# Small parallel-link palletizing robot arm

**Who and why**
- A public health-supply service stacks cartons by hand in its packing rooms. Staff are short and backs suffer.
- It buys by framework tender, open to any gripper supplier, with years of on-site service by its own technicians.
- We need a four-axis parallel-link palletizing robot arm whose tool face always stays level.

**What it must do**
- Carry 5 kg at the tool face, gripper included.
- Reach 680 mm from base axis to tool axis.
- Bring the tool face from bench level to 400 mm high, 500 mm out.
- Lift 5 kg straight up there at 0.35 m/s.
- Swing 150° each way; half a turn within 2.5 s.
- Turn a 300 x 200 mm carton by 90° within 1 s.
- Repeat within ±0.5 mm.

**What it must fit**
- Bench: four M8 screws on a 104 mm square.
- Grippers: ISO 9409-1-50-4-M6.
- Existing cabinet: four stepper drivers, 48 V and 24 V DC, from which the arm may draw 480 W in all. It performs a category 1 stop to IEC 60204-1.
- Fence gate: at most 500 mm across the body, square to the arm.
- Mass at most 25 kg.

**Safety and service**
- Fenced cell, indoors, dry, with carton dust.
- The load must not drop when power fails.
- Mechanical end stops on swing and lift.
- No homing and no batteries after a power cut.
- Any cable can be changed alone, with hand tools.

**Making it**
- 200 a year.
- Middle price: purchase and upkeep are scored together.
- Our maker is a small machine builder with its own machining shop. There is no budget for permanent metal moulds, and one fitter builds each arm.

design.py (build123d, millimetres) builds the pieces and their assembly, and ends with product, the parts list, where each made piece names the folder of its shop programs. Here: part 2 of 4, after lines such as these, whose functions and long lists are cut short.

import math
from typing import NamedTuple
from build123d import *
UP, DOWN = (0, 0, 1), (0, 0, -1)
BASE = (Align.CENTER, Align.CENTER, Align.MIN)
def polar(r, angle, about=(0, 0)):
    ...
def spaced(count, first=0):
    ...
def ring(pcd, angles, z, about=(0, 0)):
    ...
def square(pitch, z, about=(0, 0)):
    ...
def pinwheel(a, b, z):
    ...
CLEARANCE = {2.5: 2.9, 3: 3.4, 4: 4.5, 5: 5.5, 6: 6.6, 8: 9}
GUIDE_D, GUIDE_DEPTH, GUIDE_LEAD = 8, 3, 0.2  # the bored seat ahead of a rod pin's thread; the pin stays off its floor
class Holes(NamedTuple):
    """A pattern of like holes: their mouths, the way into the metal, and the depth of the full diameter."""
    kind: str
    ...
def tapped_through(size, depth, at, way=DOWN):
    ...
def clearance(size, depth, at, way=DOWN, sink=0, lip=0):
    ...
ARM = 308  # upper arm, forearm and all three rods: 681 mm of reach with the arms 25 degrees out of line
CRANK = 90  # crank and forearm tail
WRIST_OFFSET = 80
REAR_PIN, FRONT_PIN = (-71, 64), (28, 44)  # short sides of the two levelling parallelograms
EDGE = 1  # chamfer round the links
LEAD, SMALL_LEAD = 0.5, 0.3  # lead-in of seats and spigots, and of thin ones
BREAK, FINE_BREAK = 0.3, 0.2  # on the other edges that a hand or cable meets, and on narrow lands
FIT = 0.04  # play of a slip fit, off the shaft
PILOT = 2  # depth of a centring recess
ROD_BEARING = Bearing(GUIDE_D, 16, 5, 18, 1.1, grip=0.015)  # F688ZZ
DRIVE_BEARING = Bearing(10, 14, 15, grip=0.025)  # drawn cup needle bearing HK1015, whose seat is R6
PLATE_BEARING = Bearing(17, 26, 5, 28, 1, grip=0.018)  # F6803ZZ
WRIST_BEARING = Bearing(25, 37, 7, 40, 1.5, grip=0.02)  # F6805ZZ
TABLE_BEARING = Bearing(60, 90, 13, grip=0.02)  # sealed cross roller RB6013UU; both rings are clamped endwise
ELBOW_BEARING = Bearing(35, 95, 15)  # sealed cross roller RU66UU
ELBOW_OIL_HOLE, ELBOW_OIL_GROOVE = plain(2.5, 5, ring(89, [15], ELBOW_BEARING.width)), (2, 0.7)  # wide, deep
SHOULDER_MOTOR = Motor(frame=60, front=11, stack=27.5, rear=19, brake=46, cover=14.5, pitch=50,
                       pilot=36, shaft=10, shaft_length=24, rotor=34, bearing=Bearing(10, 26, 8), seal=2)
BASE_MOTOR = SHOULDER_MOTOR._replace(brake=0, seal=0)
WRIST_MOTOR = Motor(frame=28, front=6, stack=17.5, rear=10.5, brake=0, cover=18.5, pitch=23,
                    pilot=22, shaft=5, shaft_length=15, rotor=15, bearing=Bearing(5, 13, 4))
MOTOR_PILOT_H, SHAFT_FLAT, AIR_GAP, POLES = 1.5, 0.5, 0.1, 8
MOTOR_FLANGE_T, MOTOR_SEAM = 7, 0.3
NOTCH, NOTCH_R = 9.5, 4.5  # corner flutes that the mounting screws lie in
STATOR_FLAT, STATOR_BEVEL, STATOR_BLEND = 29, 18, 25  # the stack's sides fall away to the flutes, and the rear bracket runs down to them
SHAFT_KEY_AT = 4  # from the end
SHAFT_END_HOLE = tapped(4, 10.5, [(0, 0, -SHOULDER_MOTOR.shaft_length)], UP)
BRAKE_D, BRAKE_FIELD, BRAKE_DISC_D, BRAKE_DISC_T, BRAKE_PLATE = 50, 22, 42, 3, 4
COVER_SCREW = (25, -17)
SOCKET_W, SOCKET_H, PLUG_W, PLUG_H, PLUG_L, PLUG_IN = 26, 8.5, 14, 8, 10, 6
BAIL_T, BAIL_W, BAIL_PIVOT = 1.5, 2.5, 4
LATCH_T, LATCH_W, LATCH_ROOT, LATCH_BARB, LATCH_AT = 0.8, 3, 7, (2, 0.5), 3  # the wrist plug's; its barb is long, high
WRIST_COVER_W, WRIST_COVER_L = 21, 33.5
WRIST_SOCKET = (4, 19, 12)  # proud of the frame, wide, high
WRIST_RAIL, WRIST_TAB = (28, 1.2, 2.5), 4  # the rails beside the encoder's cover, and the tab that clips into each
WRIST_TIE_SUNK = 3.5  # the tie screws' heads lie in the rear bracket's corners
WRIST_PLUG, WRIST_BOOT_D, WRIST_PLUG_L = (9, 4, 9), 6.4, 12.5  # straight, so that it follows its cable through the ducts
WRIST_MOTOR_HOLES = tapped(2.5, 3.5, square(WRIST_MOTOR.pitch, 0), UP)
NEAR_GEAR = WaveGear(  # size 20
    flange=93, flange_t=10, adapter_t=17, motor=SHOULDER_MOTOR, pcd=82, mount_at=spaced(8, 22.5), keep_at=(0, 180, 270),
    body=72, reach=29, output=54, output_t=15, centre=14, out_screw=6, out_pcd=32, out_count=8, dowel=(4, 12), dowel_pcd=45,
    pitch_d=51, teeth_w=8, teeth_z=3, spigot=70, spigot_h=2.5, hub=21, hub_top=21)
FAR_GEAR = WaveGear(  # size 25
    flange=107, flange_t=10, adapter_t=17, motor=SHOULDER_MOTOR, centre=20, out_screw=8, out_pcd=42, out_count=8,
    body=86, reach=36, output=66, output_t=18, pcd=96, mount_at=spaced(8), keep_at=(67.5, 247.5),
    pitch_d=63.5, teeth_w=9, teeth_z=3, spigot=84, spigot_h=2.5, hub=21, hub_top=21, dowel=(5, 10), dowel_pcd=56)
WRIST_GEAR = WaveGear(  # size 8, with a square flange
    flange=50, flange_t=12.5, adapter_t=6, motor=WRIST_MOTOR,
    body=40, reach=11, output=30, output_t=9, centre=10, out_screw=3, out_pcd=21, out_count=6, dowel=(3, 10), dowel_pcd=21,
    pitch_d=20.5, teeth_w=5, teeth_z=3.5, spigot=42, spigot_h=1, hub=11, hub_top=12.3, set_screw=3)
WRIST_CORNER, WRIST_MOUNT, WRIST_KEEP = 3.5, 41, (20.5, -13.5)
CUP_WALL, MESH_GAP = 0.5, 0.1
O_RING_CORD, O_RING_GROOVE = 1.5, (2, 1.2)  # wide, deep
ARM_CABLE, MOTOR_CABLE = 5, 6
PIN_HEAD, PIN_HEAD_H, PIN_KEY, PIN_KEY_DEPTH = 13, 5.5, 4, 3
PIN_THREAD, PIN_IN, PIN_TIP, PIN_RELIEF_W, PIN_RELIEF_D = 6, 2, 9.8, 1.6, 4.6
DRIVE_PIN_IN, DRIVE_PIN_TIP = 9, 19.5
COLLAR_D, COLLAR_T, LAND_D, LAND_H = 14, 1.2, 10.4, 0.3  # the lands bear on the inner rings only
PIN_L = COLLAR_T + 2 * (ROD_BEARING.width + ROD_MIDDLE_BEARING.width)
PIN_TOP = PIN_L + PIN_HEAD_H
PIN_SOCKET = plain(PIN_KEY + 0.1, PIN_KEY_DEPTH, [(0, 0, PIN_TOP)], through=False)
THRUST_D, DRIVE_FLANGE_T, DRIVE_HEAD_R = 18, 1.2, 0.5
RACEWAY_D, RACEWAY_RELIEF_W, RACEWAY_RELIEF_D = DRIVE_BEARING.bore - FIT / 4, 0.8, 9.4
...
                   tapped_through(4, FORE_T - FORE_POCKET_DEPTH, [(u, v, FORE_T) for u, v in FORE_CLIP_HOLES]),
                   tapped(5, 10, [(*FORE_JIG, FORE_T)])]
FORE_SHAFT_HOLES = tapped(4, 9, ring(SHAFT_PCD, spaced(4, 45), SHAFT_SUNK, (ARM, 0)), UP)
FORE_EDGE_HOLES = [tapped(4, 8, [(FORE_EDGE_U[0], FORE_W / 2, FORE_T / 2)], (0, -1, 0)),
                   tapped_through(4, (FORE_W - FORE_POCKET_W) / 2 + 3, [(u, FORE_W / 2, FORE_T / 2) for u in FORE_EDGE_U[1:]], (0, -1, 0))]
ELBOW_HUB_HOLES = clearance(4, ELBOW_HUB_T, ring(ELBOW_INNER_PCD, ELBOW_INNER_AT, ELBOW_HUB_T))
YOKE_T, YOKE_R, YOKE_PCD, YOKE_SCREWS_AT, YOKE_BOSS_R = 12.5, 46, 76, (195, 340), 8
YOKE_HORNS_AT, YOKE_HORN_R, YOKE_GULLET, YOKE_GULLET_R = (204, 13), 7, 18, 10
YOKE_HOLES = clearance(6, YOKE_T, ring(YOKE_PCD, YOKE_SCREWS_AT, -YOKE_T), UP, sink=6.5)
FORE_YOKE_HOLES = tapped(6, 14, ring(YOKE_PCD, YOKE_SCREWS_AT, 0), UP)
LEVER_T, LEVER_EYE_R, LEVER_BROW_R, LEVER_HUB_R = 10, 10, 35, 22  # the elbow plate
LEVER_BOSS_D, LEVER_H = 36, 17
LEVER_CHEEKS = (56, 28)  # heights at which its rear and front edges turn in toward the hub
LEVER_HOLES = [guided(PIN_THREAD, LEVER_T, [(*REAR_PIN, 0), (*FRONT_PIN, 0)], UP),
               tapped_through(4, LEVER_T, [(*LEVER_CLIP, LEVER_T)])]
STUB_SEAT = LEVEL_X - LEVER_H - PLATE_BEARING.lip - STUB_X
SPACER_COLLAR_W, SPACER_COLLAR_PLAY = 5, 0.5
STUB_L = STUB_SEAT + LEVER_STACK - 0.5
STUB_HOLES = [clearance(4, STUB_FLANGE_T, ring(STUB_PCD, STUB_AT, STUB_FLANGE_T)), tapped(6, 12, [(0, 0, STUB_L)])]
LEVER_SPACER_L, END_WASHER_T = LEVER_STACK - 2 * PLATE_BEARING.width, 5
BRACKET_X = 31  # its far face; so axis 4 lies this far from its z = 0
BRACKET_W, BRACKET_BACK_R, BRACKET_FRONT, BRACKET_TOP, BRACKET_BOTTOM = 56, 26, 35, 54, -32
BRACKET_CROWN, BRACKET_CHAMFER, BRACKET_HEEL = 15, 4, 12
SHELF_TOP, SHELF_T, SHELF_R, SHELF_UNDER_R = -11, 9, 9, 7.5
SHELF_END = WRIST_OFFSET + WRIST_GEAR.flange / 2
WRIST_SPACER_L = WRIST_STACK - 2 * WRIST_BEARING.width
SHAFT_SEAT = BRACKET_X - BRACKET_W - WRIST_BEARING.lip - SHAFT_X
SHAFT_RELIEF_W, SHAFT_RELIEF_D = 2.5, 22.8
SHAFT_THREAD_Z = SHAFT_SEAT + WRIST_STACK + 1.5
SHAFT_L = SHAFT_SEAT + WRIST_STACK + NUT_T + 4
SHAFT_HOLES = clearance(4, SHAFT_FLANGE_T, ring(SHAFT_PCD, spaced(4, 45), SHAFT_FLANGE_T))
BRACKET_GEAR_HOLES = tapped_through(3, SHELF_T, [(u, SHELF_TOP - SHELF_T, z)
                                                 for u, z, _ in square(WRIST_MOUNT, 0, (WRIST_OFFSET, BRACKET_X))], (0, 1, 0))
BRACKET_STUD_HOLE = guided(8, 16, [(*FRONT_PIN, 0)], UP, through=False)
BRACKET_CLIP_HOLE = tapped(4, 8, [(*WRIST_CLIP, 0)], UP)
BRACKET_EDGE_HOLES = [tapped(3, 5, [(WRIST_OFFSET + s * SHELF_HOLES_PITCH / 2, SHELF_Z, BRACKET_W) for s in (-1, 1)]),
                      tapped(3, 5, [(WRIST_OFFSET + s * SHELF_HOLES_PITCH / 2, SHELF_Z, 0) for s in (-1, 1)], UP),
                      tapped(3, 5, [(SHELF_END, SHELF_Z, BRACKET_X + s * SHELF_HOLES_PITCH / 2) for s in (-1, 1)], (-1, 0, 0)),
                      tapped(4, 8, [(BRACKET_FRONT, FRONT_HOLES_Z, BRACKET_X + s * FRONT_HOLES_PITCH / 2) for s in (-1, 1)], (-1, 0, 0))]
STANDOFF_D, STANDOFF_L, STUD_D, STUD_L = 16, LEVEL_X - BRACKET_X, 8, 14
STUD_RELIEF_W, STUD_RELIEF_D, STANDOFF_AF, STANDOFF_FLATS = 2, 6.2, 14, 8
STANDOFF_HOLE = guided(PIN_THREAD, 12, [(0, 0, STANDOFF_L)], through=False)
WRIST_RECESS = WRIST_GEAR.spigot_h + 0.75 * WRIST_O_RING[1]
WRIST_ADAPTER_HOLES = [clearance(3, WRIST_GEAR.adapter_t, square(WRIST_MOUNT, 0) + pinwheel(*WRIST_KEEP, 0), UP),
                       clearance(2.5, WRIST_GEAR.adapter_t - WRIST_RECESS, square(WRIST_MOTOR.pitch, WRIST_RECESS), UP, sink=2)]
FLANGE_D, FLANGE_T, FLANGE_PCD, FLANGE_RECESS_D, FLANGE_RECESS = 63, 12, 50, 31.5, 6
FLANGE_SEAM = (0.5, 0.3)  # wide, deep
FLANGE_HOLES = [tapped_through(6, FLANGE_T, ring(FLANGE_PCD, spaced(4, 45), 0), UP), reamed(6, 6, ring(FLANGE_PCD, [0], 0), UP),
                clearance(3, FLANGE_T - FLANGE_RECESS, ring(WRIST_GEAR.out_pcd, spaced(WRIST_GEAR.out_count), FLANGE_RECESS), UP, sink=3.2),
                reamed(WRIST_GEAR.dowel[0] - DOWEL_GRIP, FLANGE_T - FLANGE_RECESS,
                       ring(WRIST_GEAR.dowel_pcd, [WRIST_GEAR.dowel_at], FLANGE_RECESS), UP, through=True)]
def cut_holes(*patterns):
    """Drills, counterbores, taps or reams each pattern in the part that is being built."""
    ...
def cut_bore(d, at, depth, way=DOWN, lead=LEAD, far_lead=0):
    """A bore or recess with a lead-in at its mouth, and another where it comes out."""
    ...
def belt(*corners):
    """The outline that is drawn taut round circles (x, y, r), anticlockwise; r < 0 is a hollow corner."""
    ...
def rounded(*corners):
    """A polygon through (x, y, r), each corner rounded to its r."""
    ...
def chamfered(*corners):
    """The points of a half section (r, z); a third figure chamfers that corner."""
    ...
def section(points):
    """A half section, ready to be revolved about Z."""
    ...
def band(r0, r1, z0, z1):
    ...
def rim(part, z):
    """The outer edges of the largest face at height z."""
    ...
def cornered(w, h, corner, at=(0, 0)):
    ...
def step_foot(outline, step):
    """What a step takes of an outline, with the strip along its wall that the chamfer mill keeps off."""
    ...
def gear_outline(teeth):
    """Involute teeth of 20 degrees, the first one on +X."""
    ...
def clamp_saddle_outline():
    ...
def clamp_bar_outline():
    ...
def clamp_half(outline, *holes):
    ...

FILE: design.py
def make_clamp_saddle():
    return clamp_half(clamp_saddle_outline(), *CLAMP_HOLES)


def make_clamp_bar():
    return clamp_half(clamp_bar_outline(), CLAMP_BAR_HOLES)


SLEEVE_SECTION = chamfered((SLEEVE_BORE / 2, -SLEEVE_L), (SLEEVE_NOSE_D / 2, -SLEEVE_L, LEAD), (SLEEVE_NOSE_D / 2, -HUB_H),
                           ((HUB_BORE + SLEEVE_GRIP) / 2, -HUB_H, EDGE), ((HUB_BORE + SLEEVE_GRIP) / 2, 0), (SLEEVE_FLANGE_D / 2, 0),
                           (SLEEVE_FLANGE_D / 2, SLEEVE_FLANGE_T, LEAD), (SLEEVE_BORE / 2, SLEEVE_FLANGE_T))


def make_cable_sleeve():
    """z = 0 lies on the hub."""
    with BuildPart() as p:
        revolve(section(SLEEVE_SECTION), Axis.Z)
        fillet(p.edges().filter_by(GeomType.CIRCLE).group_by(SortBy.RADIUS)[0], SLEEVE_MOUTH_R)
    return p.part


HUB_SECTION = chamfered((HUB_BORE / 2, 0, LEAD), ((TABLE_BEARING.bore - FIT / 2) / 2, 0, LEAD),
                        ((TABLE_BEARING.bore - FIT / 2) / 2, HUB_H - HUB_FLANGE_T),
                        (BOSS_D / 2, HUB_H - HUB_FLANGE_T), (BOSS_D / 2, HUB_H, LEAD), (HUB_BORE / 2, HUB_H, LEAD))


def make_bearing_hub():
    with BuildPart() as p:
        revolve(section(HUB_SECTION), Axis.Z)
        cut_holes(*HUB_HOLES)
    return p.part


RING_TIP, RING_SEAT_Z = MODULE * (RING_TEETH / 2 + 1), BOSS_TOP - RING_Z
RING_SECTION = chamfered((RING_LIP_D / 2, 0, LEAD), (RING_TIP, 0, LEAD), (RING_TIP, RING_W), (RING_NECK / 2, RING_W), (RING_NECK / 2, RING_H, LEAD),
                         (TABLE_BEARING.seat / 2, RING_H, LEAD), (TABLE_BEARING.seat / 2, RING_SEAT_Z), (RING_LIP_D / 2, RING_SEAT_Z))


def make_ring_gear():
    with BuildPart() as p:
        revolve(section(RING_SECTION), Axis.Z)
        fillet(rim(p, RING_SEAT_Z), RING_FILLET)
        extrude(gear_gaps(RING_TEETH), RING_W, mode=Mode.SUBTRACT)
        cut_holes(RING_HOLES)
    return p.part


def gear_gaps(teeth):
    with BuildSketch() as gaps:
        Circle(MODULE * (teeth / 2 + 2))
        add(gear_outline(teeth), mode=Mode.SUBTRACT)
    return gaps.sketch


PINION_TIP, PINION_H = MODULE * (PINION_TEETH / 2 + 1), PINION_HUB_H + PINION_W
PINION_SECTION = chamfered((PINION_BORE / 2, 0, LEAD), (PINION_HUB_D / 2, 0, LEAD), (PINION_HUB_D / 2, PINION_HUB_H), (PINION_TIP, PINION_HUB_H),
                           (PINION_TIP, PINION_H, LEAD), (PINION_BORE / 2, PINION_H, LEAD))


def make_pinion():
    with BuildPart() as p:
        revolve(section(PINION_SECTION), Axis.Z)
        extrude(Plane.XY.offset(PINION_HUB_H) * gear_gaps(PINION_TEETH), PINION_W, mode=Mode.SUBTRACT)
        Box(KEYWAY_TO, KEY_W, PINION_H, align=(Align.MIN, Align.CENTER, Align.MIN), mode=Mode.SUBTRACT)
        cut_holes(PINION_HOLE)
    return p.part


TABLE_SEAT = BOSS_TOP + TABLE_BEARING.width - TABLE_Z
TABLE_SECTION = chamfered((TABLE_BEARING.outside / 2, 0, LEAD), (SKIRT_BORE / 2, 0), (SKIRT_BORE / 2, -SKIRT_L, LEAD),
                          (SKIRT_D / 2, -SKIRT_L, LEAD), (SKIRT_D / 2, BRIM_Z), (BRIM_D / 2, BRIM_Z, SMALL_LEAD),
                          (BRIM_D / 2, BRIM_Z + BRIM_T, SMALL_LEAD), (TABLE_D / 2, BRIM_Z + BRIM_T), (TABLE_D / 2, TABLE_T, LEAD),
                          (TABLE_BORE / 2, TABLE_T, LEAD), (TABLE_BORE / 2, TABLE_ROOM, LEAD),
                          (RING_LIP_D / 2, TABLE_ROOM), (RING_LIP_D / 2, TABLE_SEAT), (TABLE_BEARING.outside / 2, TABLE_SEAT))


def make_output_table():
    with BuildPart() as p:
        revolve(section(TABLE_SECTION), Axis.Z)
        cut_holes(*TABLE_HOLES)
    return p.part


# ================================================================ Turret
def turret_plate_outline():
    with BuildSketch() as outline:
        add(cornered(PLATE_FAR - NEAR_SEAT, PLATE_W, PLATE_CORNER, ((PLATE_FAR + NEAR_SEAT) / 2, 0)))
        with Locations((FINGER_NOTCH_X, 0)):
            RectangleRounded(PLATE_FAR, FINGER_NOTCH_W, FINGER_NOTCH_R, align=(Align.MIN, Align.CENTER), mode=Mode.SUBTRACT)
    return outline.sketch


def make_turret_plate():
    with BuildPart() as p:
        extrude(turret_plate_outline(), PLATE_T)
        chamfer(rim(p, 0) + rim(p, PLATE_T), LEAD)
        cut_bore(TABLE_BORE, (0, 0, PLATE_T), PLATE_T, lead=PLATE_FUNNEL)
        cut_holes(*PLATE_TOP_HOLES, PLATE_UNDER_HOLES)
    return p.part


def window(size):
    w, top = size[0] / 2, UPRIGHT_FOOT + size[1]
    return rounded((-w, UPRIGHT_FOOT - 1, 0), (w, UPRIGHT_FOOT - 1, 0), (w, top, WINDOW_R), (-w, top, WINDOW_R))


def near_upright_outline():
    r = NEAR_GEAR.flange / 2
    with BuildSketch() as outline:
        add(belt((-r, UPRIGHT_FOOT, 0), (r, UPRIGHT_FOOT, 0), (0, 0, r)))
        add(window(NEAR_WINDOW), mode=Mode.SUBTRACT)
    return outline.sketch


def make_near_upright():
    with BuildPart() as p:
        extrude(near_upright_outline(), NEAR_T)
        chamfer(rim(p, 0) + rim(p, NEAR_T), LEAD)
        cut_bore(NEAR_GEAR.body, (0, 0, NEAR_T), NEAR_T, far_lead=LEAD)
        cut_holes(*NEAR_SEAT_HOLES, NEAR_STOP_HOLE, *NEAR_FOOT_HOLES)
    return p.part


def far_seat_outline():
    r = FAR_GEAR.flange / 2
    with BuildSketch() as outline:
        add(belt((-r, UPRIGHT_FOOT, 0), (r, UPRIGHT_FOOT, 0), (0, 0, r)))
        add(window(FAR_WINDOW), mode=Mode.SUBTRACT)
    return outline.sketch


def far_upright_outline():
    """The seat, and the anchor of the rear levelling rod that grows out of it."""
    r, back, top = FAR_GEAR.flange / 2, REAR_PIN[0] - ANCHOR_R, REAR_PIN[1] + ANCHOR_R
    with BuildSketch() as outline:
        add(belt((-r, UPRIGHT_FOOT, 0), (r, UPRIGHT_FOOT, 0), (0, 0, r), (-ANCHOR_R, top - 2 * ANCHOR_R, 2 * ANCHOR_R), (back + 4, top - 4, 4),
                 (back + ANCHOR_R, ANCHOR_CHIN, ANCHOR_R), (-r - ANCHOR_R, ANCHOR_THROAT, -ANCHOR_R)))
        add(window(FAR_WINDOW), mode=Mode.SUBTRACT)
    return outline.sketch


def make_far_upright():
    with BuildPart() as p:
        extrude(Plane.XY.offset(ANCHOR_STEP) * far_upright_outline(), FAR_T - ANCHOR_STEP)
        chamfer(rim(p, ANCHOR_STEP), LEAD)
        extrude(Plane.XY.offset(ANCHOR_STEP) * step_foot(far_upright_outline(), far_seat_outline()), LEAD, UP)
        extrude(far_seat_outline(), ANCHOR_STEP)
        chamfer(rim(p, 0) + rim(p, FAR_T), LEAD)
        cut_bore(FAR_GEAR.body, (0, 0, 0), FAR_T, UP, far_lead=LEAD)
        cut_holes(*FAR_SEAT_HOLES, *FAR_INNER_HOLES, *FAR_FOOT_HOLES)
    return p.part


def stop_finger_outline():
    """A yoke under the far reducer's flange, and the finger that hangs from it."""
    tip = lambda s: (s * (FINGER_W / 2 - EDGE), FINGER_TIP + EDGE, EDGE)
    root = lambda s: (s * (FINGER_W / 2 + FINGER_ROOT_R), FINGER_ROOT - FINGER_ROOT_R, -FINGER_ROOT_R)
    rear, front = [(x, y, FINGER_BOSS_R) for x, y, _ in FINGER_HOLES.at]
    return belt(tip(-1), tip(1), root(1), front, (0, 0, -FAR_GEAR.flange / 2 - LEAD), rear, root(-1))


def make_stop_finger():
    with BuildPart() as p:
        extrude(stop_finger_outline(), FINGER_T, UP)
        cut_holes(FINGER_HOLES)
    return p.part


def adapter_section(g):
    r, seat, room = g.spigot / 2, g.spigot_h + 0.2, g.adapter_t - ADAPTER_WALL
    return chamfered((r + O_RING_GROOVE[0], 0), (g.flange / 2, 0, LEAD), (g.flange / 2, g.adapter_t, LEAD),
                     (g.motor.pilot / 2, g.adapter_t, LEAD), (g.motor.pilot / 2, room),
                     (ADAPTER_ROOM / 2, room), (ADAPTER_ROOM / 2, seat), (r, seat),
                     (r, O_RING_GROOVE[1], 0.3), (r + O_RING_GROOVE[0], O_RING_GROOVE[1]))


def motor_adapter(g):
    with BuildPart() as p:
        revolve(section(adapter_section(g)), Axis.Z)
        revolve(band(*MOTOR_GROOVE, g.adapter_t - O_RING_GROOVE[1], g.adapter_t), Axis.Z, mode=Mode.SUBTRACT)
        cut_holes(*adapter_holes(g))
    return p.part


def make_near_adapter():
    return motor_adapter(NEAR_GEAR)


def make_far_adapter():
    return motor_adapter(FAR_GEAR)


# ================================================================ Links
def upper_arm_outline():
    blend = lambda s: (ARM - ELBOW_BLEND, s * (UPPER_W / 2 + ELBOW_BLEND_R), -ELBOW_BLEND_R)
    return belt((0, 0, UPPER_W / 2), blend(-1), (ARM, 0, ELBOW_R), blend(1))


def upper_pocket_outline():
    return belt((POCKET_END, 0, POCKET_W / 2), (ARM - POCKET_END, 0, POCKET_W / 2))


def duct_outline(points, width):
    """A way for the wrist cable in the far face of a link."""
    with BuildSketch() as outline:
        for a, b in zip(points, points[1:]):
            add(belt((*a, width / 2), (*b, width / 2)))
    return outline.sketch

def make_upper_arm():
    with BuildPart() as p:
        extrude(upper_arm_outline(), UPPER_T)
        extrude(Plane.XY.offset(UPPER_T) * upper_pocket_outline(), -POCKET_DEPTH, mode=Mode.SUBTRACT)
        fillet(rim(p, UPPER_T - POCKET_DEPTH), POCKET_R)
        chamfer(p.faces().sort_by(Axis.Z)[-1].inner_wires()[0].edges() + rim(p, 0), EDGE)
        chamfer(rim(p, UPPER_T), LEAD)
        cut_bore(ROOT_POCKET_D, (0, 0, UPPER_T), ROOT_DEPTH)
        fillet(rim(p, UPPER_T - ROOT_DEPTH), POCKET_R)
        cut_bore(ROOT_BORE, (0, 0, UPPER_T - ROOT_DEPTH), UPPER_T - ROOT_DEPTH)
        cut_bore(FAR_GEAR.output, (0, 0, 0), PILOT, UP)
        cut_bore(ELBOW_BEARING.outside, (ARM, 0, UPPER_T), ELBOW_SEAT, lead=SMALL_LEAD)
        cut_bore(ELBOW_RELIEF_D, (ARM, 0, ELBOW_SEAT_Z), ELBOW_RELIEF, lead=0)
        cut_bore(ELBOW_BEARING.bore, (ARM, 0, ELBOW_SEAT_Z - ELBOW_RELIEF), ELBOW_SEAT_Z - ELBOW_RELIEF)
        cut_bore(STUB_FLANGE, (ARM, 0, 0), PILOT, UP)
        extrude(duct_outline(UPPER_DUCT, DUCT_W), UPPER_DUCT_DEPTH, UP, mode=Mode.SUBTRACT)
        extrude(duct_outline(UPPER_DUCT, DUCT_W + 2 * BREAK), BREAK, UP, taper=45, mode=Mode.SUBTRACT)
        with Locations((DUCT_LIP_U, UPPER_W / 2, 0)):
            Box(DUCT_W / 2, DUCT_W / 2, UPPER_DUCT_DEPTH, align=(Align.MAX, Align.CENTER, Align.MIN), mode=Mode.SUBTRACT)
        cut_holes(*UPPER_NEAR_HOLES, UPPER_CLOCK_HOLE, UPPER_STUB_HOLES, *UPPER_EDGE_HOLES)
    return p.part


def crank_outline():
    hub = (0, 0, CRANK_HUB_R)
    return belt(hub, (CRANK, 0, CRANK_END_R), CRANK_WAIST, hub, CRANK_HEEL)


def make_crank():
    with BuildPart() as p:
        extrude(crank_outline(), CRANK_T)
        chamfer(rim(p, 0) + rim(p, CRANK_T), EDGE)
        cut_bore(NEAR_GEAR.output, (0, 0, CRANK_T), PILOT)
        cut_holes(*CRANK_HOLES)
    return p.part


def drive_rod_outline():
    """Two legs at 45 degrees and a back, which arch over the near upright."""
    r, mitre = DRIVE_ROD_W / 2, math.tan(math.radians(22.5))
    outer = lambda s: (ARM / 2 + s * (ARM / 2 - ROD_RISE + (r - ROD_BEND_R) * mitre), ROD_RISE + r - ROD_BEND_R, ROD_BEND_R)
    inner = lambda s: (ARM / 2 + s * (ARM / 2 - ROD_RISE - (r + ROD_BEND_R) * mitre), ROD_RISE - r - ROD_BEND_R, -ROD_BEND_R)
    return belt((0, 0, r), inner(-1), inner(1), (ARM, 0, r), outer(1), outer(-1))


def level_rod_outline():
    return belt((0, 0, ROD_W / 2), (ARM, 0, ROD_W / 2))


def rod(outline, thick, bearing, holes):
    with BuildPart() as p:
        extrude(outline, thick)
        chamfer(rim(p, 0) + rim(p, thick), EDGE)
        for u in (0, ARM):
            cut_bore(bearing.seat, (u, 0, thick), thick, lead=SMALL_LEAD, far_lead=SMALL_LEAD)
        cut_holes(holes)
    return p.part


def make_drive_rod():
    return rod(drive_rod_outline(), ROD_T, DRIVE_BEARING, DRIVE_ROD_HOLES)


def make_levelling_rod():
    return rod(level_rod_outline(), LEVEL_ROD_T, ROD_BEARING, LEVEL_ROD_HOLES)


def sleeve_section(bore, outside, length, lead=SMALL_LEAD):
    return chamfered((bore / 2, 0), (outside / 2, 0), (outside / 2, length, 0.2), (bore / 2, length, lead))


def spacer_section(bearing, ends, length):
    """Its ends bear on the inner rings only."""
    bore, collar = bearing.bore / 2 + 0.1, (bearing.outside - SPACER_COLLAR_PLAY) / 2
    z0, z1 = (length - SPACER_COLLAR_W) / 2, (length + SPACER_COLLAR_W) / 2
    return chamfered((bore, 0, SMALL_LEAD), (ends / 2, 0, 0.2), (ends / 2, z0), (collar, z0, SMALL_LEAD),
                     (collar, z1, SMALL_LEAD), (ends / 2, z1), (ends / 2, length, 0.2), (bore, length, SMALL_LEAD))


LEVER_SPACER_SECTION = spacer_section(PLATE_BEARING, STUB_COLLAR, LEVER_SPACER_L)
WRIST_SPACER_SECTION = spacer_section(WRIST_BEARING, SHAFT_COLLAR, WRIST_SPACER_L)
END_WASHER_SECTION = sleeve_section(CLEARANCE[6], STUB_COLLAR, END_WASHER_T)
DRIVE_COLLAR_SECTION = sleeve_section(GUIDE_D + 0.1, THRUST_D, DRIVE_COLLAR_T, lead=0.15)
PIN_R = (GUIDE_D - FIT / 2) / 2
COLLAR_SECTION = chamfered((GUIDE_D / 2 + 0.05, 0), (COLLAR_D / 2, 0), (COLLAR_D / 2, COLLAR_T - LAND_H, 0.2), (LAND_D / 2, COLLAR_T - LAND_H),
                           (LAND_D / 2, COLLAR_T), (GUIDE_D / 2 + 0.05, COLLAR_T, 0.2))


def pin_section(shank, tip, *between):
    """Thread and shank, the corners between, and the head."""
    return chamfered((0, -tip), (PIN_THREAD / 2, -tip, 0.6), (PIN_THREAD / 2, -shank), (PIN_R, -shank, GUIDE_LEAD), *between,
                     (PIN_HEAD / 2, PIN_TOP, LEAD), (0, PIN_TOP))


ROD_PIN_SECTION = pin_section(PIN_IN, PIN_TIP, (PIN_R, PIN_L), (LAND_D / 2, PIN_L), (LAND_D / 2, PIN_L + LAND_H), (PIN_HEAD / 2, PIN_L + LAND_H))
DRIVE_PIN_SECTION = pin_section(DRIVE_PIN_IN, DRIVE_PIN_TIP, (PIN_R, DRIVE_COLLAR_T), (RACEWAY_D / 2, DRIVE_COLLAR_T, GUIDE_LEAD),
                                (RACEWAY_D / 2, DRIVE_PIN_L), (THRUST_D / 2, DRIVE_PIN_L),
                                (THRUST_D / 2, DRIVE_PIN_L + DRIVE_FLANGE_T, SMALL_LEAD), (PIN_HEAD / 2, DRIVE_PIN_L + DRIVE_FLANGE_T))


def turned(points):
    with BuildPart() as p:
        revolve(section(points), Axis.Z)
    return p.part


def eye_pin(points, shank):
    """z = 0 lies on the link; the shank counts into it."""
    with BuildPart() as p:
        revolve(section(points), Axis.Z)
        revolve(band(PIN_RELIEF_D / 2, PIN_HEAD, -shank - PIN_RELIEF_W, -shank), Axis.Z, mode=Mode.SUBTRACT)
        cut_holes(PIN_SOCKET)
        with BuildSketch(Plane.XY.offset(PIN_TOP)):
            RegularPolygon(PIN_KEY / 2, 6, major_radius=False)
        extrude(amount=-PIN_KEY_DEPTH, mode=Mode.SUBTRACT)
    return p.part


def make_rod_pin():
    return eye_pin(ROD_PIN_SECTION, PIN_IN)


def make_drive_pin():
    with BuildPart() as p:
        add(eye_pin(DRIVE_PIN_SECTION, DRIVE_PIN_IN))
        fillet(p.edges().sort_by_distance((0, PIN_HEAD / 2, DRIVE_PIN_L + DRIVE_FLANGE_T))[0], DRIVE_HEAD_R)
        revolve(band(RACEWAY_RELIEF_D / 2, PIN_HEAD, DRIVE_PIN_L - RACEWAY_RELIEF_W, DRIVE_PIN_L), Axis.Z, mode=Mode.SUBTRACT)
    return p.part


def make_drive_collar():
    return turned(DRIVE_COLLAR_SECTION)


def make_rod_collar():
    return turned(COLLAR_SECTION)


def make_elbow_spacer():
    return turned(LEVER_SPACER_SECTION)


def make_wrist_spacer():
    return turned(WRIST_SPACER_SECTION)


def make_end_washer():
    return turned(END_WASHER_SECTION)


ELBOW_HUB_SECTION = chamfered((ELBOW_HUB_BORE / 2, -ELBOW_HUB_SPIGOT, LEAD),
                              ((ELBOW_BEARING.bore - FIT) / 2, -ELBOW_HUB_SPIGOT, LEAD), ((ELBOW_BEARING.bore - FIT) / 2, 0),
                              ((ELBOW_HUB_D - FIT) / 2, 0, LEAD), ((ELBOW_HUB_D - FIT) / 2, ELBOW_HUB_T, LEAD),
                              (ELBOW_HUB_BORE / 2, ELBOW_HUB_T, EDGE))


def make_elbow_hub():
    with BuildPart() as p:
        revolve(section(ELBOW_HUB_SECTION), Axis.Z)
        cut_holes(ELBOW_HUB_HOLES)
    return p.part


def forearm_outline():
    return belt((ARM, 0, FORE_W / 2), (FORE_KNEE, FORE_W / 2, 0), (-CRANK, 0, TAIL_R), (FORE_KNEE, -FORE_W / 2, 0))


def forearm_body_outline():
    """The thick part, which ends in a blunt nose over the tail."""
    with BuildSketch() as outline:
        add(forearm_outline())
        add(belt((FORE_NOSE, 0, FORE_NOSE_R), (FORE_NOSE + 2 * ARM, -2 * ARM, FORE_NOSE_R), (FORE_NOSE + 2 * ARM, 2 * ARM, FORE_NOSE_R)),
            mode=Mode.INTERSECT)
    return outline.sketch


def forearm_pocket_outline():
    (u0, u1), v = FORE_POCKET, FORE_POCKET_W / 2
    return rounded((u0, -v, FORE_POCKET_R), (u1, -v, FORE_POCKET_R), (u1, v, FORE_POCKET_R), (u0, v, FORE_POCKET_R))


FORE_DUCT_KNEE = polar(FORE_DUCT_BEND, FORE_DUCT_ANGLE)
FORE_DUCTS = [([(0, 0), FORE_DUCT_KNEE, (FORE_POCKET[0] + DUCT_W, FORE_DUCT_KNEE[1] - 2)], DUCT_W),
              ([(FORE_POCKET[1] - DUCT_W, 0), (ARM, 0)], WRIST_DUCT_W)]


def forearm_hollow_outline():
    """The pocket, with the ducts that join it to both bores; their mouths are rounded for the cable."""
    with BuildSketch() as outline:
        add(forearm_pocket_outline())
        for points, width in FORE_DUCTS:
            add(duct_outline(points, width))
        for mouth in ((FORE_POCKET[0], FORE_DUCT_KNEE[1], 0), (FORE_POCKET[1], 0, 0)):
            fillet(outline.vertices().sort_by_distance(mouth)[:2], FORE_DUCT_MOUTH_R)
    return outline.sketch


def make_forearm():
    with BuildPart() as p:
        extrude(forearm_outline(), CRANK_T)
        chamfer(rim(p, CRANK_T), BREAK)
        extrude(step_foot(forearm_outline(), forearm_body_outline()), CRANK_T, UP)
        extrude(forearm_body_outline(), FORE_T)
        chamfer(rim(p, 0) + rim(p, FORE_T), EDGE)
        extrude(forearm_hollow_outline(), FORE_POCKET_DEPTH, UP, mode=Mode.SUBTRACT)
        chamfer(p.faces().sort_by(Axis.Z)[0].inner_wires()[0].edges(), BREAK)
        cut_bore(ELBOW_BEARING.bore, (0, 0, FORE_T), FORE_T - PILOT, lead=SMALL_LEAD, far_lead=BREAK)
        cut_bore(WRIST_BORE, (ARM, 0, FORE_T), FORE_T - SHAFT_SUNK, far_lead=BREAK)
        cut_bore(ELBOW_HUB_D, (0, 0, 0), PILOT, UP)
        cut_bore(SHAFT_FLANGE, (ARM, 0, 0), SHAFT_SUNK, UP)
        cut_holes(*FORE_NEAR_HOLES, FORE_SHAFT_HOLES, FORE_YOKE_HOLES, *FORE_EDGE_HOLES)
    return p.part


def yoke_outline():
    """It lies under the elbow hub, inside the buffer's path, and reaches out into it with two horns."""
    horns = [(*polar(ELBOW_STOP_R, a), YOKE_HORN_R) for a in YOKE_HORNS_AT]
    gullets = [(*polar(YOKE_R + YOKE_GULLET_R + 1, a + s * YOKE_GULLET), -YOKE_GULLET_R) for a, s in zip(YOKE_HORNS_AT, (1, -1))]
    bosses = [(x, y, YOKE_BOSS_R) for x, y, _ in YOKE_HOLES.at]
    return belt(horns[0], gullets[0], (0, 0, YOKE_R), gullets[1], horns[1], bosses[1], (0, 0, -ELBOW_HUB_D / 2 - LEAD), bosses[0])


def make_stop_yoke():
    """z = 0 lies on the forearm's far face."""
    with BuildPart() as p:
        extrude(yoke_outline(), YOKE_T, DOWN)
        chamfer(rim(p, -YOKE_T), LEAD)
        cut_holes(YOKE_HOLES)
    return p.part


def elbow_plate_outline():
    top, front = REAR_PIN[1] + LEVER_EYE_R, FRONT_PIN[0] + LEVER_EYE_R + 1
    return belt((0, 0, LEVER_HUB_R), (front - LEVER_EYE_R, LEVER_CHEEKS[1], LEVER_EYE_R), (front - LEVER_BROW_R, top - LEVER_BROW_R, LEVER_BROW_R),
                (*REAR_PIN, LEVER_EYE_R), (REAR_PIN[0], LEVER_CHEEKS[0], LEVER_EYE_R))


def make_elbow_plate():
    with BuildPart() as p:
        extrude(elbow_plate_outline(), LEVER_T)
        chamfer(rim(p, 0) + rim(p, LEVER_T), EDGE)
        Cylinder(LEVER_BOSS_D / 2, LEVER_H, align=BASE)
        cut_bore(PLATE_BEARING.seat, (0, 0, LEVER_H), LEVER_H, lead=SMALL_LEAD, far_lead=SMALL_LEAD)
        cut_holes(*LEVER_HOLES)
    return p.part


STUB_SECTION = chamfered((0, 0), ((STUB_FLANGE - FIT) / 2, 0, LEAD), ((STUB_FLANGE - FIT) / 2, STUB_FLANGE_T, LEAD),
                         (STUB_COLLAR / 2, STUB_FLANGE_T), (STUB_COLLAR / 2, STUB_SEAT),
                         ((PLATE_BEARING.bore - FIT / 2) / 2, STUB_SEAT), ((PLATE_BEARING.bore - FIT / 2) / 2, STUB_L, LEAD), (0, STUB_L))


def make_stub_shaft():
    with BuildPart() as p:
        revolve(section(STUB_SECTION), Axis.Z)
        cut_holes(*STUB_HOLES)
    return p.part


# ================================================================ Wrist
SHAFT_R = (WRIST_BEARING.bore - FIT / 2) / 2
SHAFT_SECTION = chamfered((SHAFT_BORE / 2, 0, EDGE), ((SHAFT_FLANGE - FIT) / 2, 0, LEAD),
                          ((SHAFT_FLANGE - FIT) / 2, SHAFT_FLANGE_T, LEAD), (SHAFT_COLLAR / 2, SHAFT_FLANGE_T),
                          (SHAFT_COLLAR / 2, SHAFT_SEAT), (SHAFT_R, SHAFT_SEAT), (SHAFT_R, SHAFT_L, EDGE), (SHAFT_BORE / 2, SHAFT_L, LEAD))


def make_wrist_shaft():
    with BuildPart() as p:
        revolve(section(SHAFT_SECTION), Axis.Z)
        revolve(band(SHAFT_RELIEF_D / 2, SHAFT_COLLAR, SHAFT_THREAD_Z - SHAFT_RELIEF_W, SHAFT_THREAD_Z), Axis.Z, mode=Mode.SUBTRACT)
        cut_holes(SHAFT_HOLES)
    return p.part


def bracket_outline():
    with BuildSketch() as outline:
        add(belt((0, 0, BRACKET_BACK_R), (BRACKET_HEEL, BRACKET_BOTTOM + 10, 10),
                 (BRACKET_FRONT, BRACKET_BOTTOM, 0), (BRACKET_FRONT, BRACKET_TOP - BRACKET_CHAMFER, 0),
                 (BRACKET_FRONT - BRACKET_CHAMFER, BRACKET_TOP, 0), (BRACKET_CROWN, BRACKET_TOP, 0)))
        with Locations((BRACKET_FRONT - 1, SHELF_TOP)):
            Rectangle(SHELF_END - BRACKET_FRONT + 1, SHELF_T, align=(Align.MIN, Align.MAX))
        for z, r in ((SHELF_TOP, SHELF_R), (SHELF_TOP - SHELF_T, SHELF_UNDER_R)):
            fillet(outline.vertices().sort_by_distance((BRACKET_FRONT, z, 0))[0], r)
    return outline.sketch


def make_wrist_bracket():
    with BuildPart() as p:
        extrude(bracket_outline(), BRACKET_W)
        chamfer(p.edges().filter_by(Axis.Y).group_by(Axis.X)[-1], WRIST_CORNER)
        cut_bore(WRIST_BEARING.seat, (0, 0, BRACKET_W), BRACKET_W, far_lead=LEAD)
        cut_bore(WRIST_GEAR.body, (WRIST_OFFSET, SHELF_TOP - SHELF_T, BRACKET_X), SHELF_T, (0, 1, 0))
        cut_holes(BRACKET_GEAR_HOLES, BRACKET_STUD_HOLE, BRACKET_CLIP_HOLE, *BRACKET_EDGE_HOLES)
    return p.part


STANDOFF_SECTION = chamfered((0, -STUD_L), (PIN_R, -STUD_L, EDGE), (PIN_R, 0),
                             (STANDOFF_D / 2, 0, 0.3), (STANDOFF_D / 2, STANDOFF_L, 0.3), (0, STANDOFF_L))


def make_rod_standoff():
    with BuildPart() as p:
        revolve(section(STANDOFF_SECTION), Axis.Z)
        revolve(band(STUD_RELIEF_D / 2, STUD_D, -PIN_IN - STUD_RELIEF_W, -PIN_IN), Axis.Z, mode=Mode.SUBTRACT)
        with Locations((0, 0, STANDOFF_L)), GridLocations(0, STANDOFF_AF + STANDOFF_D, 1, 2):  # spanner flats
            Box(STANDOFF_D, STANDOFF_D, 2 * STANDOFF_FLATS, mode=Mode.SUBTRACT)
        cut_holes(STANDOFF_HOLE)
    return p.part


def wrist_square():
    return cornered(WRIST_GEAR.flange, WRIST_GEAR.flange, WRIST_CORNER)


def make_wrist_adapter():
    with BuildPart() as p:
        extrude(wrist_square(), WRIST_GEAR.adapter_t)
        chamfer(rim(p, 0) + rim(p, WRIST_GEAR.adapter_t), SMALL_LEAD)
        cut_bore(WRIST_GEAR.spigot, (0, 0, 0), WRIST_RECESS, UP, lead=SMALL_LEAD)
        cut_bore(WRIST_MOTOR.pilot, (0, 0, WRIST_GEAR.adapter_t), WRIST_GEAR.adapter_t, lead=SMALL_LEAD)
        cut_holes(*WRIST_ADAPTER_HOLES)
    return p.part


FLANGE_SECTION = chamfered((0, FLANGE_RECESS), (FLANGE_RECESS_D / 2, FLANGE_RECESS),
                           (FLANGE_RECESS_D / 2, 0, LEAD), (FLANGE_D / 2, 0, EDGE), (FLANGE_D / 2, FLANGE_T, LEAD),
                           ((WRIST_GEAR.centre - FIT) / 2, FLANGE_T), ((WRIST_GEAR.centre - FIT) / 2, FLANGE_T + PILOT, LEAD), (0, FLANGE_T + PILOT))


def make_tool_flange():
    with BuildPart() as p:
        revolve(section(FLANGE_SECTION), Axis.Z)
        revolve(band(FLANGE_D / 2 - FLANGE_SEAM[1], FLANGE_D, FLANGE_T / 2, FLANGE_T / 2 + FLANGE_SEAM[0]), Axis.Z, mode=Mode.SUBTRACT)
        chamfer(p.edges(Select.LAST).filter_by(GeomType.CIRCLE).group_by(SortBy.RADIUS)[-1], FINE_BREAK)
        cut_holes(*FLANGE_HOLES)
    return p.part


# ================================================================ Bought: bearings
def races(b):
    """Radii of the inner ring's land, the balls' track and the outer ring's land, and of a ball."""
    wall = (b.outside - b.bore) / 2
    return b.bore / 2 + 0.32 * wall, b.bore / 2 + wall / 2, b.outside / 2 - 0.28 * wall, 0.27 * wall


def make_ball_inner(b):
    land, track, _, ball = races(b)
    with BuildPart() as p:
        with BuildSketch(Plane.XZ):
            Polygon(*chamfered((b.bore / 2, 0, 0.25), (land, 0), (land, b.width), (b.bore / 2, b.width, 0.25)), align=None)
            with Locations((track, b.width / 2)):
                RegularPolygon(ball, 8, rotation=22.5)  # the row of balls
        revolve(axis=Axis.Z)
    return p.part


def make_ball_outer(b, shields=True):
    inner, track, land, ball = races(b)
    with BuildPart() as p:
        with BuildSketch(Plane.XZ):
            Polygon(*chamfered((land, 0), (b.outside / 2, 0), (b.outside / 2, b.width, 0.2), (land, b.width)), align=None)
            if shields:
                with Locations((inner + 0.1, 0.3), (inner + 0.1, b.width - 0.6)):
                    Rectangle(land - inner, 0.3, align=Align.MIN)
            if b.flange:
                with Locations((land, 0)):
                    Rectangle(b.flange / 2 - land, b.lip, align=Align.MIN)
            with Locations((track, b.width / 2)):
                RegularPolygon(ball + 0.03, 8, rotation=22.5, mode=Mode.SUBTRACT)
        revolve(axis=Axis.Z)
    return p.part


def make_needle_cup(b):
    lip, wall, r, end = b.bore / 2 + 0.3, b.outside / 2 - NEEDLE_CUP_WALL, b.outside / 2, NEEDLE_CUP_LIP
    return turned(chamfered((lip, 0), (r, 0, SMALL_LEAD), (r, b.width, SMALL_LEAD), (lip, b.width),
                            (lip, b.width - end), (wall, b.width - end), (wall, end), (lip, end)))


def make_needles(b):  # the row of needles in its cage
    with BuildPart() as p:
        revolve(band((b.bore + NEEDLE_PLAY) / 2, b.outside / 2 - NEEDLE_CUP_WALL, NEEDLE_CUP_LIP, b.width - NEEDLE_CUP_LIP), Axis.Z)
    return p.part


def roller_row(r, z, size):
    """The outer half of the square section of a row of crossed rollers"""
    return [(r, z - size), (r + size, z), (r, z + size)]


def make_roller_inner(b, split, holes=None):
    with BuildPart() as p:
        revolve(section(chamfered((b.bore / 2, 0, LEAD), (split / 2, 0), *roller_row(split / 2, b.width / 2, b.width / 4),
                                  (split / 2, b.width), (b.bore / 2, b.width, LEAD))), Axis.Z)
        if holes:
            cut_holes(holes)
    return p.part


def make_roller_outer(b, split, holes=None):
    r = split / 2 + FIT
    with BuildPart() as p:
        revolve(section(chamfered((r, 1), (r + 2, 1), (r + 2, 0), (b.outside / 2, 0, LEAD), (b.outside / 2, b.width, LEAD),
                                  (r + 2, b.width), (r + 2, b.width - 1), (r, b.width - 1),
                                  *roller_row(r, b.width / 2, b.width / 4)[::-1])), Axis.Z)
        if holes:
            cut_holes(holes, ELBOW_OIL_HOLE)
            wide, deep = ELBOW_OIL_GROOVE
            revolve(band(b.outside / 2 - deep, b.outside, (b.width - wide) / 2, (b.width + wide) / 2), Axis.Z, mode=Mode.SUBTRACT)
    return p.part


# ================================================================ Bought: stepper motors
def motor_outline(m):
    h = m.frame / 2
    if m is WRIST_MOTOR:
        return cornered(m.frame, m.frame, 1.5)
    corner = [(h, h - NOTCH, 1.5), (h - NOTCH, h - NOTCH, NOTCH_R), (h - NOTCH, h, 1.5)]
    return rounded(*[(*turn(x, y), r) for turn in (lambda x, y: (x, y), lambda x, y: (-y, x), lambda x, y: (-x, -y), lambda x, y: (y, -x))
                     for x, y, r in corner])


def stator_bevels(m):
    """The frame's square, with the corners of the stack cut back."""
    h, flat = m.frame / 2, STATOR_FLAT / 2
    corner = h - (h - flat) / (1 + 1 / math.tan(math.radians(STATOR_BEVEL)))
    with BuildSketch() as outline:
        Polygon(*[spots[k][:2] for k in range(4) for spots in (pinwheel(h, flat, 0), pinwheel(corner, corner, 0), pinwheel(flat, h, 0))], align=None)
    return outline.sketch


def stator_outline(m):
    with BuildSketch() as outline:
        add(motor_outline(m))
        if m is not WRIST_MOTOR:
            add(stator_bevels(m), mode=Mode.INTERSECT)
    return outline.sketch


def winding_room(m):
    """Inner and outer radius of the coils, and the height of their heads."""
    return m.rotor / 2 + m.frame / 40, 0.42 * m.frame, 0.35 * m.front


def winding_slots(m, shrink=0):
    r0, r1, _ = winding_room(m)
    with BuildSketch() as slots:
        with PolarLocations((r0 + r1) / 2, POLES, 180 / POLES):
            Trapezoid(0.42 * r1 - shrink, r1 - r0 - 1 - shrink, 72, rotation=90)
    return slots.sketch


def motor_mount_holes(m):
    return clearance(4, MOTOR_FLANGE_T, square(m.pitch, MOTOR_FLANGE_T))


def cover_screws(m):
    spots = pinwheel(*COVER_SCREW, m.back + m.cover)
    return clearance(2.5, m.cover, spots[::2] if m.brake else spots)


def cover_threads(m):
    return Holes("tap", 2.5, 7, [(x, y, m.back) for x, y, _ in cover_screws(m).at])

def make_motor_front(m):
    r0, r1, heads = winding_room(m)
    with BuildPart() as p:
        if m is WRIST_MOTOR:
            extrude(stator_outline(m), m.front)
        else:
            extrude(rounded(*[(x, y, 4) for x, y, _ in square(m.frame, 0)]), MOTOR_FLANGE_T)
            chamfer(rim(p, 0), MOTOR_SEAM)
            extrude(Plane.XY.offset(MOTOR_FLANGE_T) * stator_outline(m), m.front - MOTOR_FLANGE_T)
        revolve(section(chamfered((races(m.bearing)[2], -MOTOR_PILOT_H), ((m.pilot - FIT) / 2, -MOTOR_PILOT_H, 0.3),
                                  ((m.pilot - FIT) / 2, 0), (races(m.bearing)[2], 0))), Axis.Z)
        Cylinder(races(m.bearing)[2], m.front, align=BASE, mode=Mode.SUBTRACT)
        revolve(band(0, m.bearing.outside / 2, m.seal, m.front), Axis.Z, mode=Mode.SUBTRACT)
        revolve(band(r0 - 0.3, r1 + 0.3, m.front - heads - 0.3, m.front), Axis.Z, mode=Mode.SUBTRACT)
        cut_holes(WRIST_MOTOR_HOLES if m is WRIST_MOTOR else motor_mount_holes(m))
    return p.part


def make_shaft_seal(m):  # keeps the reducer's grease out of motor and brake
    r0, r1, z0, z1 = (m.shaft + FIT) / 2, races(m.bearing)[2], -MOTOR_PILOT_H, m.seal - 0.3
    return turned([(r0, z0), (r0 + 1, z0), (r0 + 2, z1 - 1), (r1 - 1, z1 - 1), (r1 - 1, z0), (r1, z0), (r1, z1), (r0 + 1, z1), (r0, z0 + 1)])


def make_motor_stator(m):
    with BuildPart() as p:
        with BuildSketch(Plane.XY.offset(m.front)):
            add(stator_outline(m))
            Circle(m.rotor / 2 + AIR_GAP, mode=Mode.SUBTRACT)
            add(winding_slots(m), mode=Mode.SUBTRACT)
        extrude(amount=m.stack)
    return p.part


def make_motor_windings(m):
    r0, r1, heads = winding_room(m)
    with BuildPart() as p:
        extrude(Plane.XY.offset(m.front) * winding_slots(m, 0.2), m.stack)
        for z in (m.front - heads, m.front + m.stack):
            revolve(band(r0, r1, z, z + heads), Axis.Z)
    return p.part


def wrist_rails(m):
    return [((WRIST_RAIL[0] - WRIST_COVER_W) / 2, s * (WRIST_COVER_W + WRIST_RAIL[1]) / 2, m.back) for s in (-1, 1)]


def make_motor_rear(m):
    r0, r1, heads = winding_room(m)
    z = m.front + m.stack
    with BuildPart() as p:
        extrude(Plane.XY.offset(z) * motor_outline(m), m.rear)
        if m is not WRIST_MOTOR:
            extrude(Plane.XY.offset(z) * stator_bevels(m), m.rear, taper=-STATOR_BLEND, mode=Mode.INTERSECT)
        revolve(band(0, m.bearing.outside / 2, z, z + m.front), Axis.Z, mode=Mode.SUBTRACT)
        revolve(band(0, races(m.bearing)[2], z, z + m.rear), Axis.Z, mode=Mode.SUBTRACT)
        revolve(band(r0 - 0.3, r1 + 0.3, z, z + heads + 0.3), Axis.Z, mode=Mode.SUBTRACT)
        if m is BASE_MOTOR:
            cut_holes(cover_threads(m))
        if m is WRIST_MOTOR:  # the ledge under the encoder's overhang, the rails beside its cover, and the heads of the tie screws
            with Locations((m.frame / 2, 0, m.back)):
                Box(WRIST_COVER_L - (WRIST_COVER_W + m.frame) / 2, WRIST_COVER_W, 1, align=(Align.MIN, Align.CENTER, Align.MAX))
            with Locations(*square(m.frame, m.back - WRIST_TIE_SUNK)):
                Cylinder(m.frame - m.pitch, WRIST_TIE_SUNK, align=BASE, mode=Mode.SUBTRACT)
            with Locations(*square(m.pitch + 0.8, m.back - WRIST_TIE_SUNK)):
                Cone(1.6, 1.1, 1.6, align=BASE)
            with Locations(*wrist_rails(m)):
                Box(*WRIST_RAIL, align=BASE)
                Box(WRIST_TAB, *WRIST_RAIL[1:], align=BASE, mode=Mode.SUBTRACT)
    return p.part


def make_motor_rotor(m):
    """Shaft with its flat or keyway, two toothed cups round a disc magnet, and the encoder's hub."""
    r, collar, core, mid = m.shaft / 2, races(m.bearing)[0], m.rotor / 2, m.front + m.stack / 2
    z0, z1, hub = m.seal + m.bearing.width, m.bearings_at[1], m.back + 0.2 * m.cover
    with BuildPart() as p:
        revolve(section(chamfered((0, -m.shaft_length), (r, -m.shaft_length, LEAD), (r, z0), (collar, z0),
                                  (collar, m.front + 0.5), (core, m.front + 0.5), (core, mid - 1), (core - 2, mid - 1),
                                  (core - 2, mid + 1), (core, mid + 1), (core, m.front + m.stack - 0.5),
                                  (collar, m.front + m.stack - 0.5), (collar, z1), (r, z1), (r, hub),
                                  (0.6 * r, hub), (0.6 * r, hub + 0.3 * m.cover), (0, hub + 0.3 * m.cover))), Axis.Z)
        if m is WRIST_MOTOR:
            with Locations((r - SHAFT_FLAT, 0, -m.shaft_length)):
                Box(r, m.shaft, m.shaft_length - 4, align=(Align.MIN, Align.CENTER, Align.MIN), mode=Mode.SUBTRACT)
        if m is SHOULDER_MOTOR:  # the base motor's shaft is the face gear's pinion
            revolve(band(r - FIT / 4, r, -m.shaft_length, -MOTOR_PILOT_H - 2), Axis.Z, mode=Mode.SUBTRACT)
            with Locations((KEY_FLOOR, 0, SHAFT_KEY_AT - m.shaft_length)):
                Box(KEY_W, KEY_W, KEY_L, align=(Align.MIN, Align.CENTER, Align.MIN), mode=Mode.SUBTRACT)
            cut_holes(SHAFT_END_HOLE)
    return p.part


BRAKE_Z = SHOULDER_MOTOR.back - SHOULDER_MOTOR.brake
BRAKE_DISC_Z = BRAKE_Z + BRAKE_FIELD + BRAKE_PLATE
BRAKE_COIL = (11, 20, BRAKE_Z + 5, BRAKE_Z + BRAKE_FIELD)


def make_brake_housing(m):
    with BuildPart() as p:
        extrude(Plane.XY.offset(BRAKE_Z) * motor_outline(m), m.brake)
        chamfer(rim(p, BRAKE_Z), MOTOR_SEAM)
        revolve(band(0, BRAKE_D / 2 + 1, BRAKE_Z, m.back - 4), Axis.Z, mode=Mode.SUBTRACT)
        revolve(band(0, m.shaft / 2 + 1, BRAKE_Z, m.back), Axis.Z, mode=Mode.SUBTRACT)
        cut_holes(cover_threads(m))
    return p.part


def make_brake(m):  # field, spring-loaded armature and back plate
    with BuildPart() as p:
        revolve(band(m.shaft / 2 + 3, BRAKE_D / 2, BRAKE_Z, BRAKE_DISC_Z + BRAKE_DISC_T + BRAKE_PLATE), Axis.Z)
        revolve(band(0, BRAKE_COIL[1], BRAKE_COIL[3], BRAKE_COIL[3] + 0.3), Axis.Z, mode=Mode.SUBTRACT)
        revolve(band(*BRAKE_COIL), Axis.Z, mode=Mode.SUBTRACT)
        revolve(band(0, BRAKE_DISC_D / 2 + 1, BRAKE_DISC_Z - 0.15, BRAKE_DISC_Z + BRAKE_DISC_T + 0.15), Axis.Z, mode=Mode.SUBTRACT)
    return p.part


def make_brake_coil():
    with BuildPart() as p:
        revolve(band(*BRAKE_COIL), Axis.Z)
    return p.part


def make_brake_disc(m):
    with BuildPart() as p:
        revolve(band(m.shaft / 2, BRAKE_DISC_D / 2, BRAKE_DISC_Z, BRAKE_DISC_Z + BRAKE_DISC_T), Axis.Z)
        revolve(band(m.shaft / 2, m.shaft / 2 + 2, BRAKE_DISC_Z - 3, BRAKE_DISC_Z + BRAKE_DISC_T + 3), Axis.Z)
    return p.part


def encoder_sizes(m):
    """Radius of the carrier, and the height of the board's underside."""
    return (WRIST_COVER_W / 2 - 1.5 if m is WRIST_MOTOR else 0.38 * m.frame), m.back + 0.6 * m.cover


def make_encoder_gears(m):  # carrier, three counting gears and the board's posts
    r, board = encoder_sizes(m)
    hub = 0.3 * m.shaft + 0.2
    with BuildPart() as p:
        revolve(band(m.shaft / 2 + 0.5, r, m.back, m.back + 0.1 * m.cover), Axis.Z)
        for angle, size in zip(spaced(3), (0.3, 0.33, 0.36)):
            with Locations((*polar(hub + size * r, angle), m.back)):
                Cylinder(0.04 * r, 0.5 * m.cover, align=BASE)
                with Locations((0, 0, 0.25 * m.cover)):
                    Cylinder(size * r, 0.15 * m.cover, align=BASE)
        with Locations(*ring(1.7 * r, spaced(3, 60), m.back)):
            Cylinder(0.09 * r, board - m.back, align=BASE)
    return p.part


def make_encoder_board(m):  # with a magnetic sensor over the shaft and over each gear
    r, board = encoder_sizes(m)
    with BuildPart() as p:
        revolve(band(0, r, board, board + 1), Axis.Z)
        with Locations((0, 0, board + 1), *ring(r, spaced(3), board + 1)):
            Box(0.22 * r, 0.22 * r, 1, align=BASE)
    return p.part


def make_encoder_cover(m):
    r, _ = encoder_sizes(m)
    with BuildPart() as p:
        if m is WRIST_MOTOR:
            extrude(Plane.XY.offset(m.back) * cornered(WRIST_COVER_L, WRIST_COVER_W, 1, ((WRIST_COVER_L - WRIST_COVER_W) / 2, 0)), m.cover)
        else:
            extrude(Plane.XY.offset(m.back) * motor_outline(m), m.cover)
        chamfer(rim(p, m.back + m.cover), 0.8)
        revolve(band(0, r + 0.5, m.back, m.back + m.cover - 2), Axis.Z, mode=Mode.SUBTRACT)
        if m is WRIST_MOTOR:
            with Locations(*wrist_rails(m)):
                Box(WRIST_TAB, *WRIST_RAIL[1:], align=BASE)
        else:
            revolve(band(0, m.frame / 2 - 5, m.back + m.cover - 0.5, m.back + m.cover), Axis.Z, mode=Mode.SUBTRACT)  # recess for the rating plate
            cut_holes(cover_screws(m))
    return p.part


def socket_mouth(m):
    """The plug goes in here, along -Z of this place."""
    if m is WRIST_MOTOR:
        return Plane((m.frame / 2 + WRIST_SOCKET[0] / 2, WRIST_SOCKET[1] / 2, m.back - 1 - WRIST_SOCKET[2] / 2),
                     x_dir=(0, 0, 1), z_dir=(0, 1, 0)).location
    return Plane((0, -m.frame / 2 - SOCKET_H / 2, m.back), x_dir=(1, 0, 0), z_dir=DOWN).location


def plug_tongue(m, play=0):
    """Keyed by one cut corner."""
    w, h = (4 - play, 1.2 - play) if m is WRIST_MOTOR else (6 - play, 3 - play)
    return rounded((-w, -h, 0), (w, -h, 0), (w, 0, 0), (w - h, h, 0), (-w, h, 0))


def make_motor_socket(m):
    with BuildPart() as p:
        if m is WRIST_MOTOR:
            with Locations((m.frame / 2, 0, m.back - 1)):
                Box(*WRIST_SOCKET, align=(Align.MIN, Align.CENTER, Align.MAX))
            chamfer(p.edges().filter_by(Axis.Y).group_by(Axis.X)[-1], 0.6)
            with Locations(socket_mouth(m) * Pos(-WRIST_SOCKET[2] / 2, 0, -LATCH_AT)):  # notch for the plug's latch
                Box(2 * LATCH_BARB[1] + 0.2, WRIST_SOCKET[0], LATCH_BARB[0] + 0.2, align=(Align.CENTER, Align.CENTER, Align.MAX), mode=Mode.SUBTRACT)
        else:
            with Locations((0, -m.frame / 2, m.back)):
                Box(SOCKET_W, SOCKET_H, m.cover - 1, align=(Align.CENTER, Align.MAX, Align.MIN))
            chamfer(p.edges().group_by(Axis.Y)[0], 1)
        extrude(socket_mouth(m) * plug_tongue(m), -PLUG_IN, mode=Mode.SUBTRACT)
    return p.part


def make_socket_lever(m):
    """The spring bail that locks the plug: it clips over the socket, and its two lugs lie behind the plug, either side of the cable."""
    y, tail = -m.frame / 2 - SOCKET_H / 2, m.back - PLUG_L
    with BuildPart() as p:
        with Locations((0, y + 1.5, tail - BAIL_T)):
            Box(SOCKET_W + 2 * BAIL_T, BAIL_W, BAIL_T + PLUG_L + m.cover, align=BASE)
            Box(MOTOR_CABLE + 2, BAIL_W, BAIL_T, align=BASE, mode=Mode.SUBTRACT)
        with Locations((0, y, m.back + BAIL_PIVOT)):
            Cylinder(3.5, SOCKET_W + 7, rotation=(0, 90, 0))
        with Locations((0, y, tail)):
            Box(SOCKET_W, 2 * SOCKET_H, PLUG_L + m.cover - 1, align=BASE, mode=Mode.SUBTRACT)
    return p.part


def make_plug(m):
    with BuildPart() as p:
        Box(*(WRIST_PLUG if m is WRIST_MOTOR else (PLUG_W, PLUG_H, PLUG_L)), align=BASE)
        chamfer(p.edges().filter_by(Axis.Z), 0.8)
        if m is WRIST_MOTOR:  # the cable leaves it through a boot, and its latch hooks in under the socket
            revolve(band(0, WRIST_BOOT_D / 2, LATCH_ROOT, WRIST_PLUG_L), Axis.Z)
            x, z, (long, high) = -WRIST_SOCKET[2] / 2, -LATCH_AT, LATCH_BARB
            extrude(section([(-3, LATCH_ROOT), (x, LATCH_ROOT), (x, z), (x + high, z), (x, z - long), (x - LATCH_T, z - long),
                             (x - LATCH_T, LATCH_ROOT + 2), (-3, LATCH_ROOT + 2)]), LATCH_W / 2, both=True)
        extrude(plug_tongue(m, FIT), 0.5 - PLUG_IN)
    return p.part


# ================================================================ Bought: reducers
def wave_case_holes(g):
    if g is WRIST_GEAR:
        return [clearance(3, g.flange_t, square(WRIST_MOUNT, g.flange_t)), Holes("tap", 3, 8, pinwheel(*WRIST_KEEP, g.flange_t))]
    return [clearance(5, g.flange_t, ring(g.pcd, g.mount_at, g.flange_t)), tapped_through(5, g.flange_t, ring(g.pcd, g.keep_at, g.flange_t))]


def wave_rollers(g, play=0):
    return roller_row((g.output - FIT) / 2 + play, -g.reach + g.output_t / 2 + 1.5, g.output_t / 4.5)


def make_wave_case(g):
    bore, end = g.output / 2, 3 - g.reach if g.pcd else -SHELF_T
    with BuildPart() as p:
        if g.pcd:
            Cylinder(g.flange / 2, g.flange_t, align=BASE)
        else:
            extrude(wrist_square(), g.flange_t)
        chamfer(rim(p, 0) + rim(p, g.flange_t), 0.4)
        revolve(section(chamfered((0, end), ((g.body - FIT) / 2, end, LEAD), ((g.body - FIT) / 2, 0), (0, 0))), Axis.Z)
        revolve(section([(0, end), (bore, end), *wave_rollers(g, FIT / 2), (bore, g.teeth_z), ((g.spigot - FIT) / 2, g.teeth_z),
                         ((g.spigot - FIT) / 2, g.flange_t), (0, g.flange_t)]), Axis.Z, mode=Mode.SUBTRACT)
        cut_holes(*wave_case_holes(g))
    return p.part


def make_circular_spline(g):  # the rigid ring; its teeth are left off
    r, top = g.pitch_d / 2 + MESH_GAP, g.flange_t + g.spigot_h
    with BuildPart() as p:
        revolve(section(chamfered((r, g.teeth_z), ((g.spigot - FIT) / 2, g.teeth_z), ((g.spigot - FIT) / 2, top, 0.3), (r, top))), Axis.Z)
    return p.part


def make_flexspline(g):  # the thin cup; its teeth are left off
    r, floor, top = g.pitch_d / 2, g.output_t - g.reach, g.teeth_z + g.teeth_w
    wall, hole, boss = r - 2 * CUP_WALL, g.centre / 2 + LEAD, g.pitch_d / 3
    with BuildPart() as p:
        revolve(section([(hole, floor), (boss, floor), (boss, floor + 1), (wall + CUP_WALL, floor + 1),
                         (wall + CUP_WALL, g.teeth_z), (r, g.teeth_z), (r, top), (wall, top),
                         (wall, floor + 1 + CUP_WALL), (boss, floor + 1 + CUP_WALL), (boss, floor + 3), (hole, floor + 3)]), Axis.Z)
    return p.part
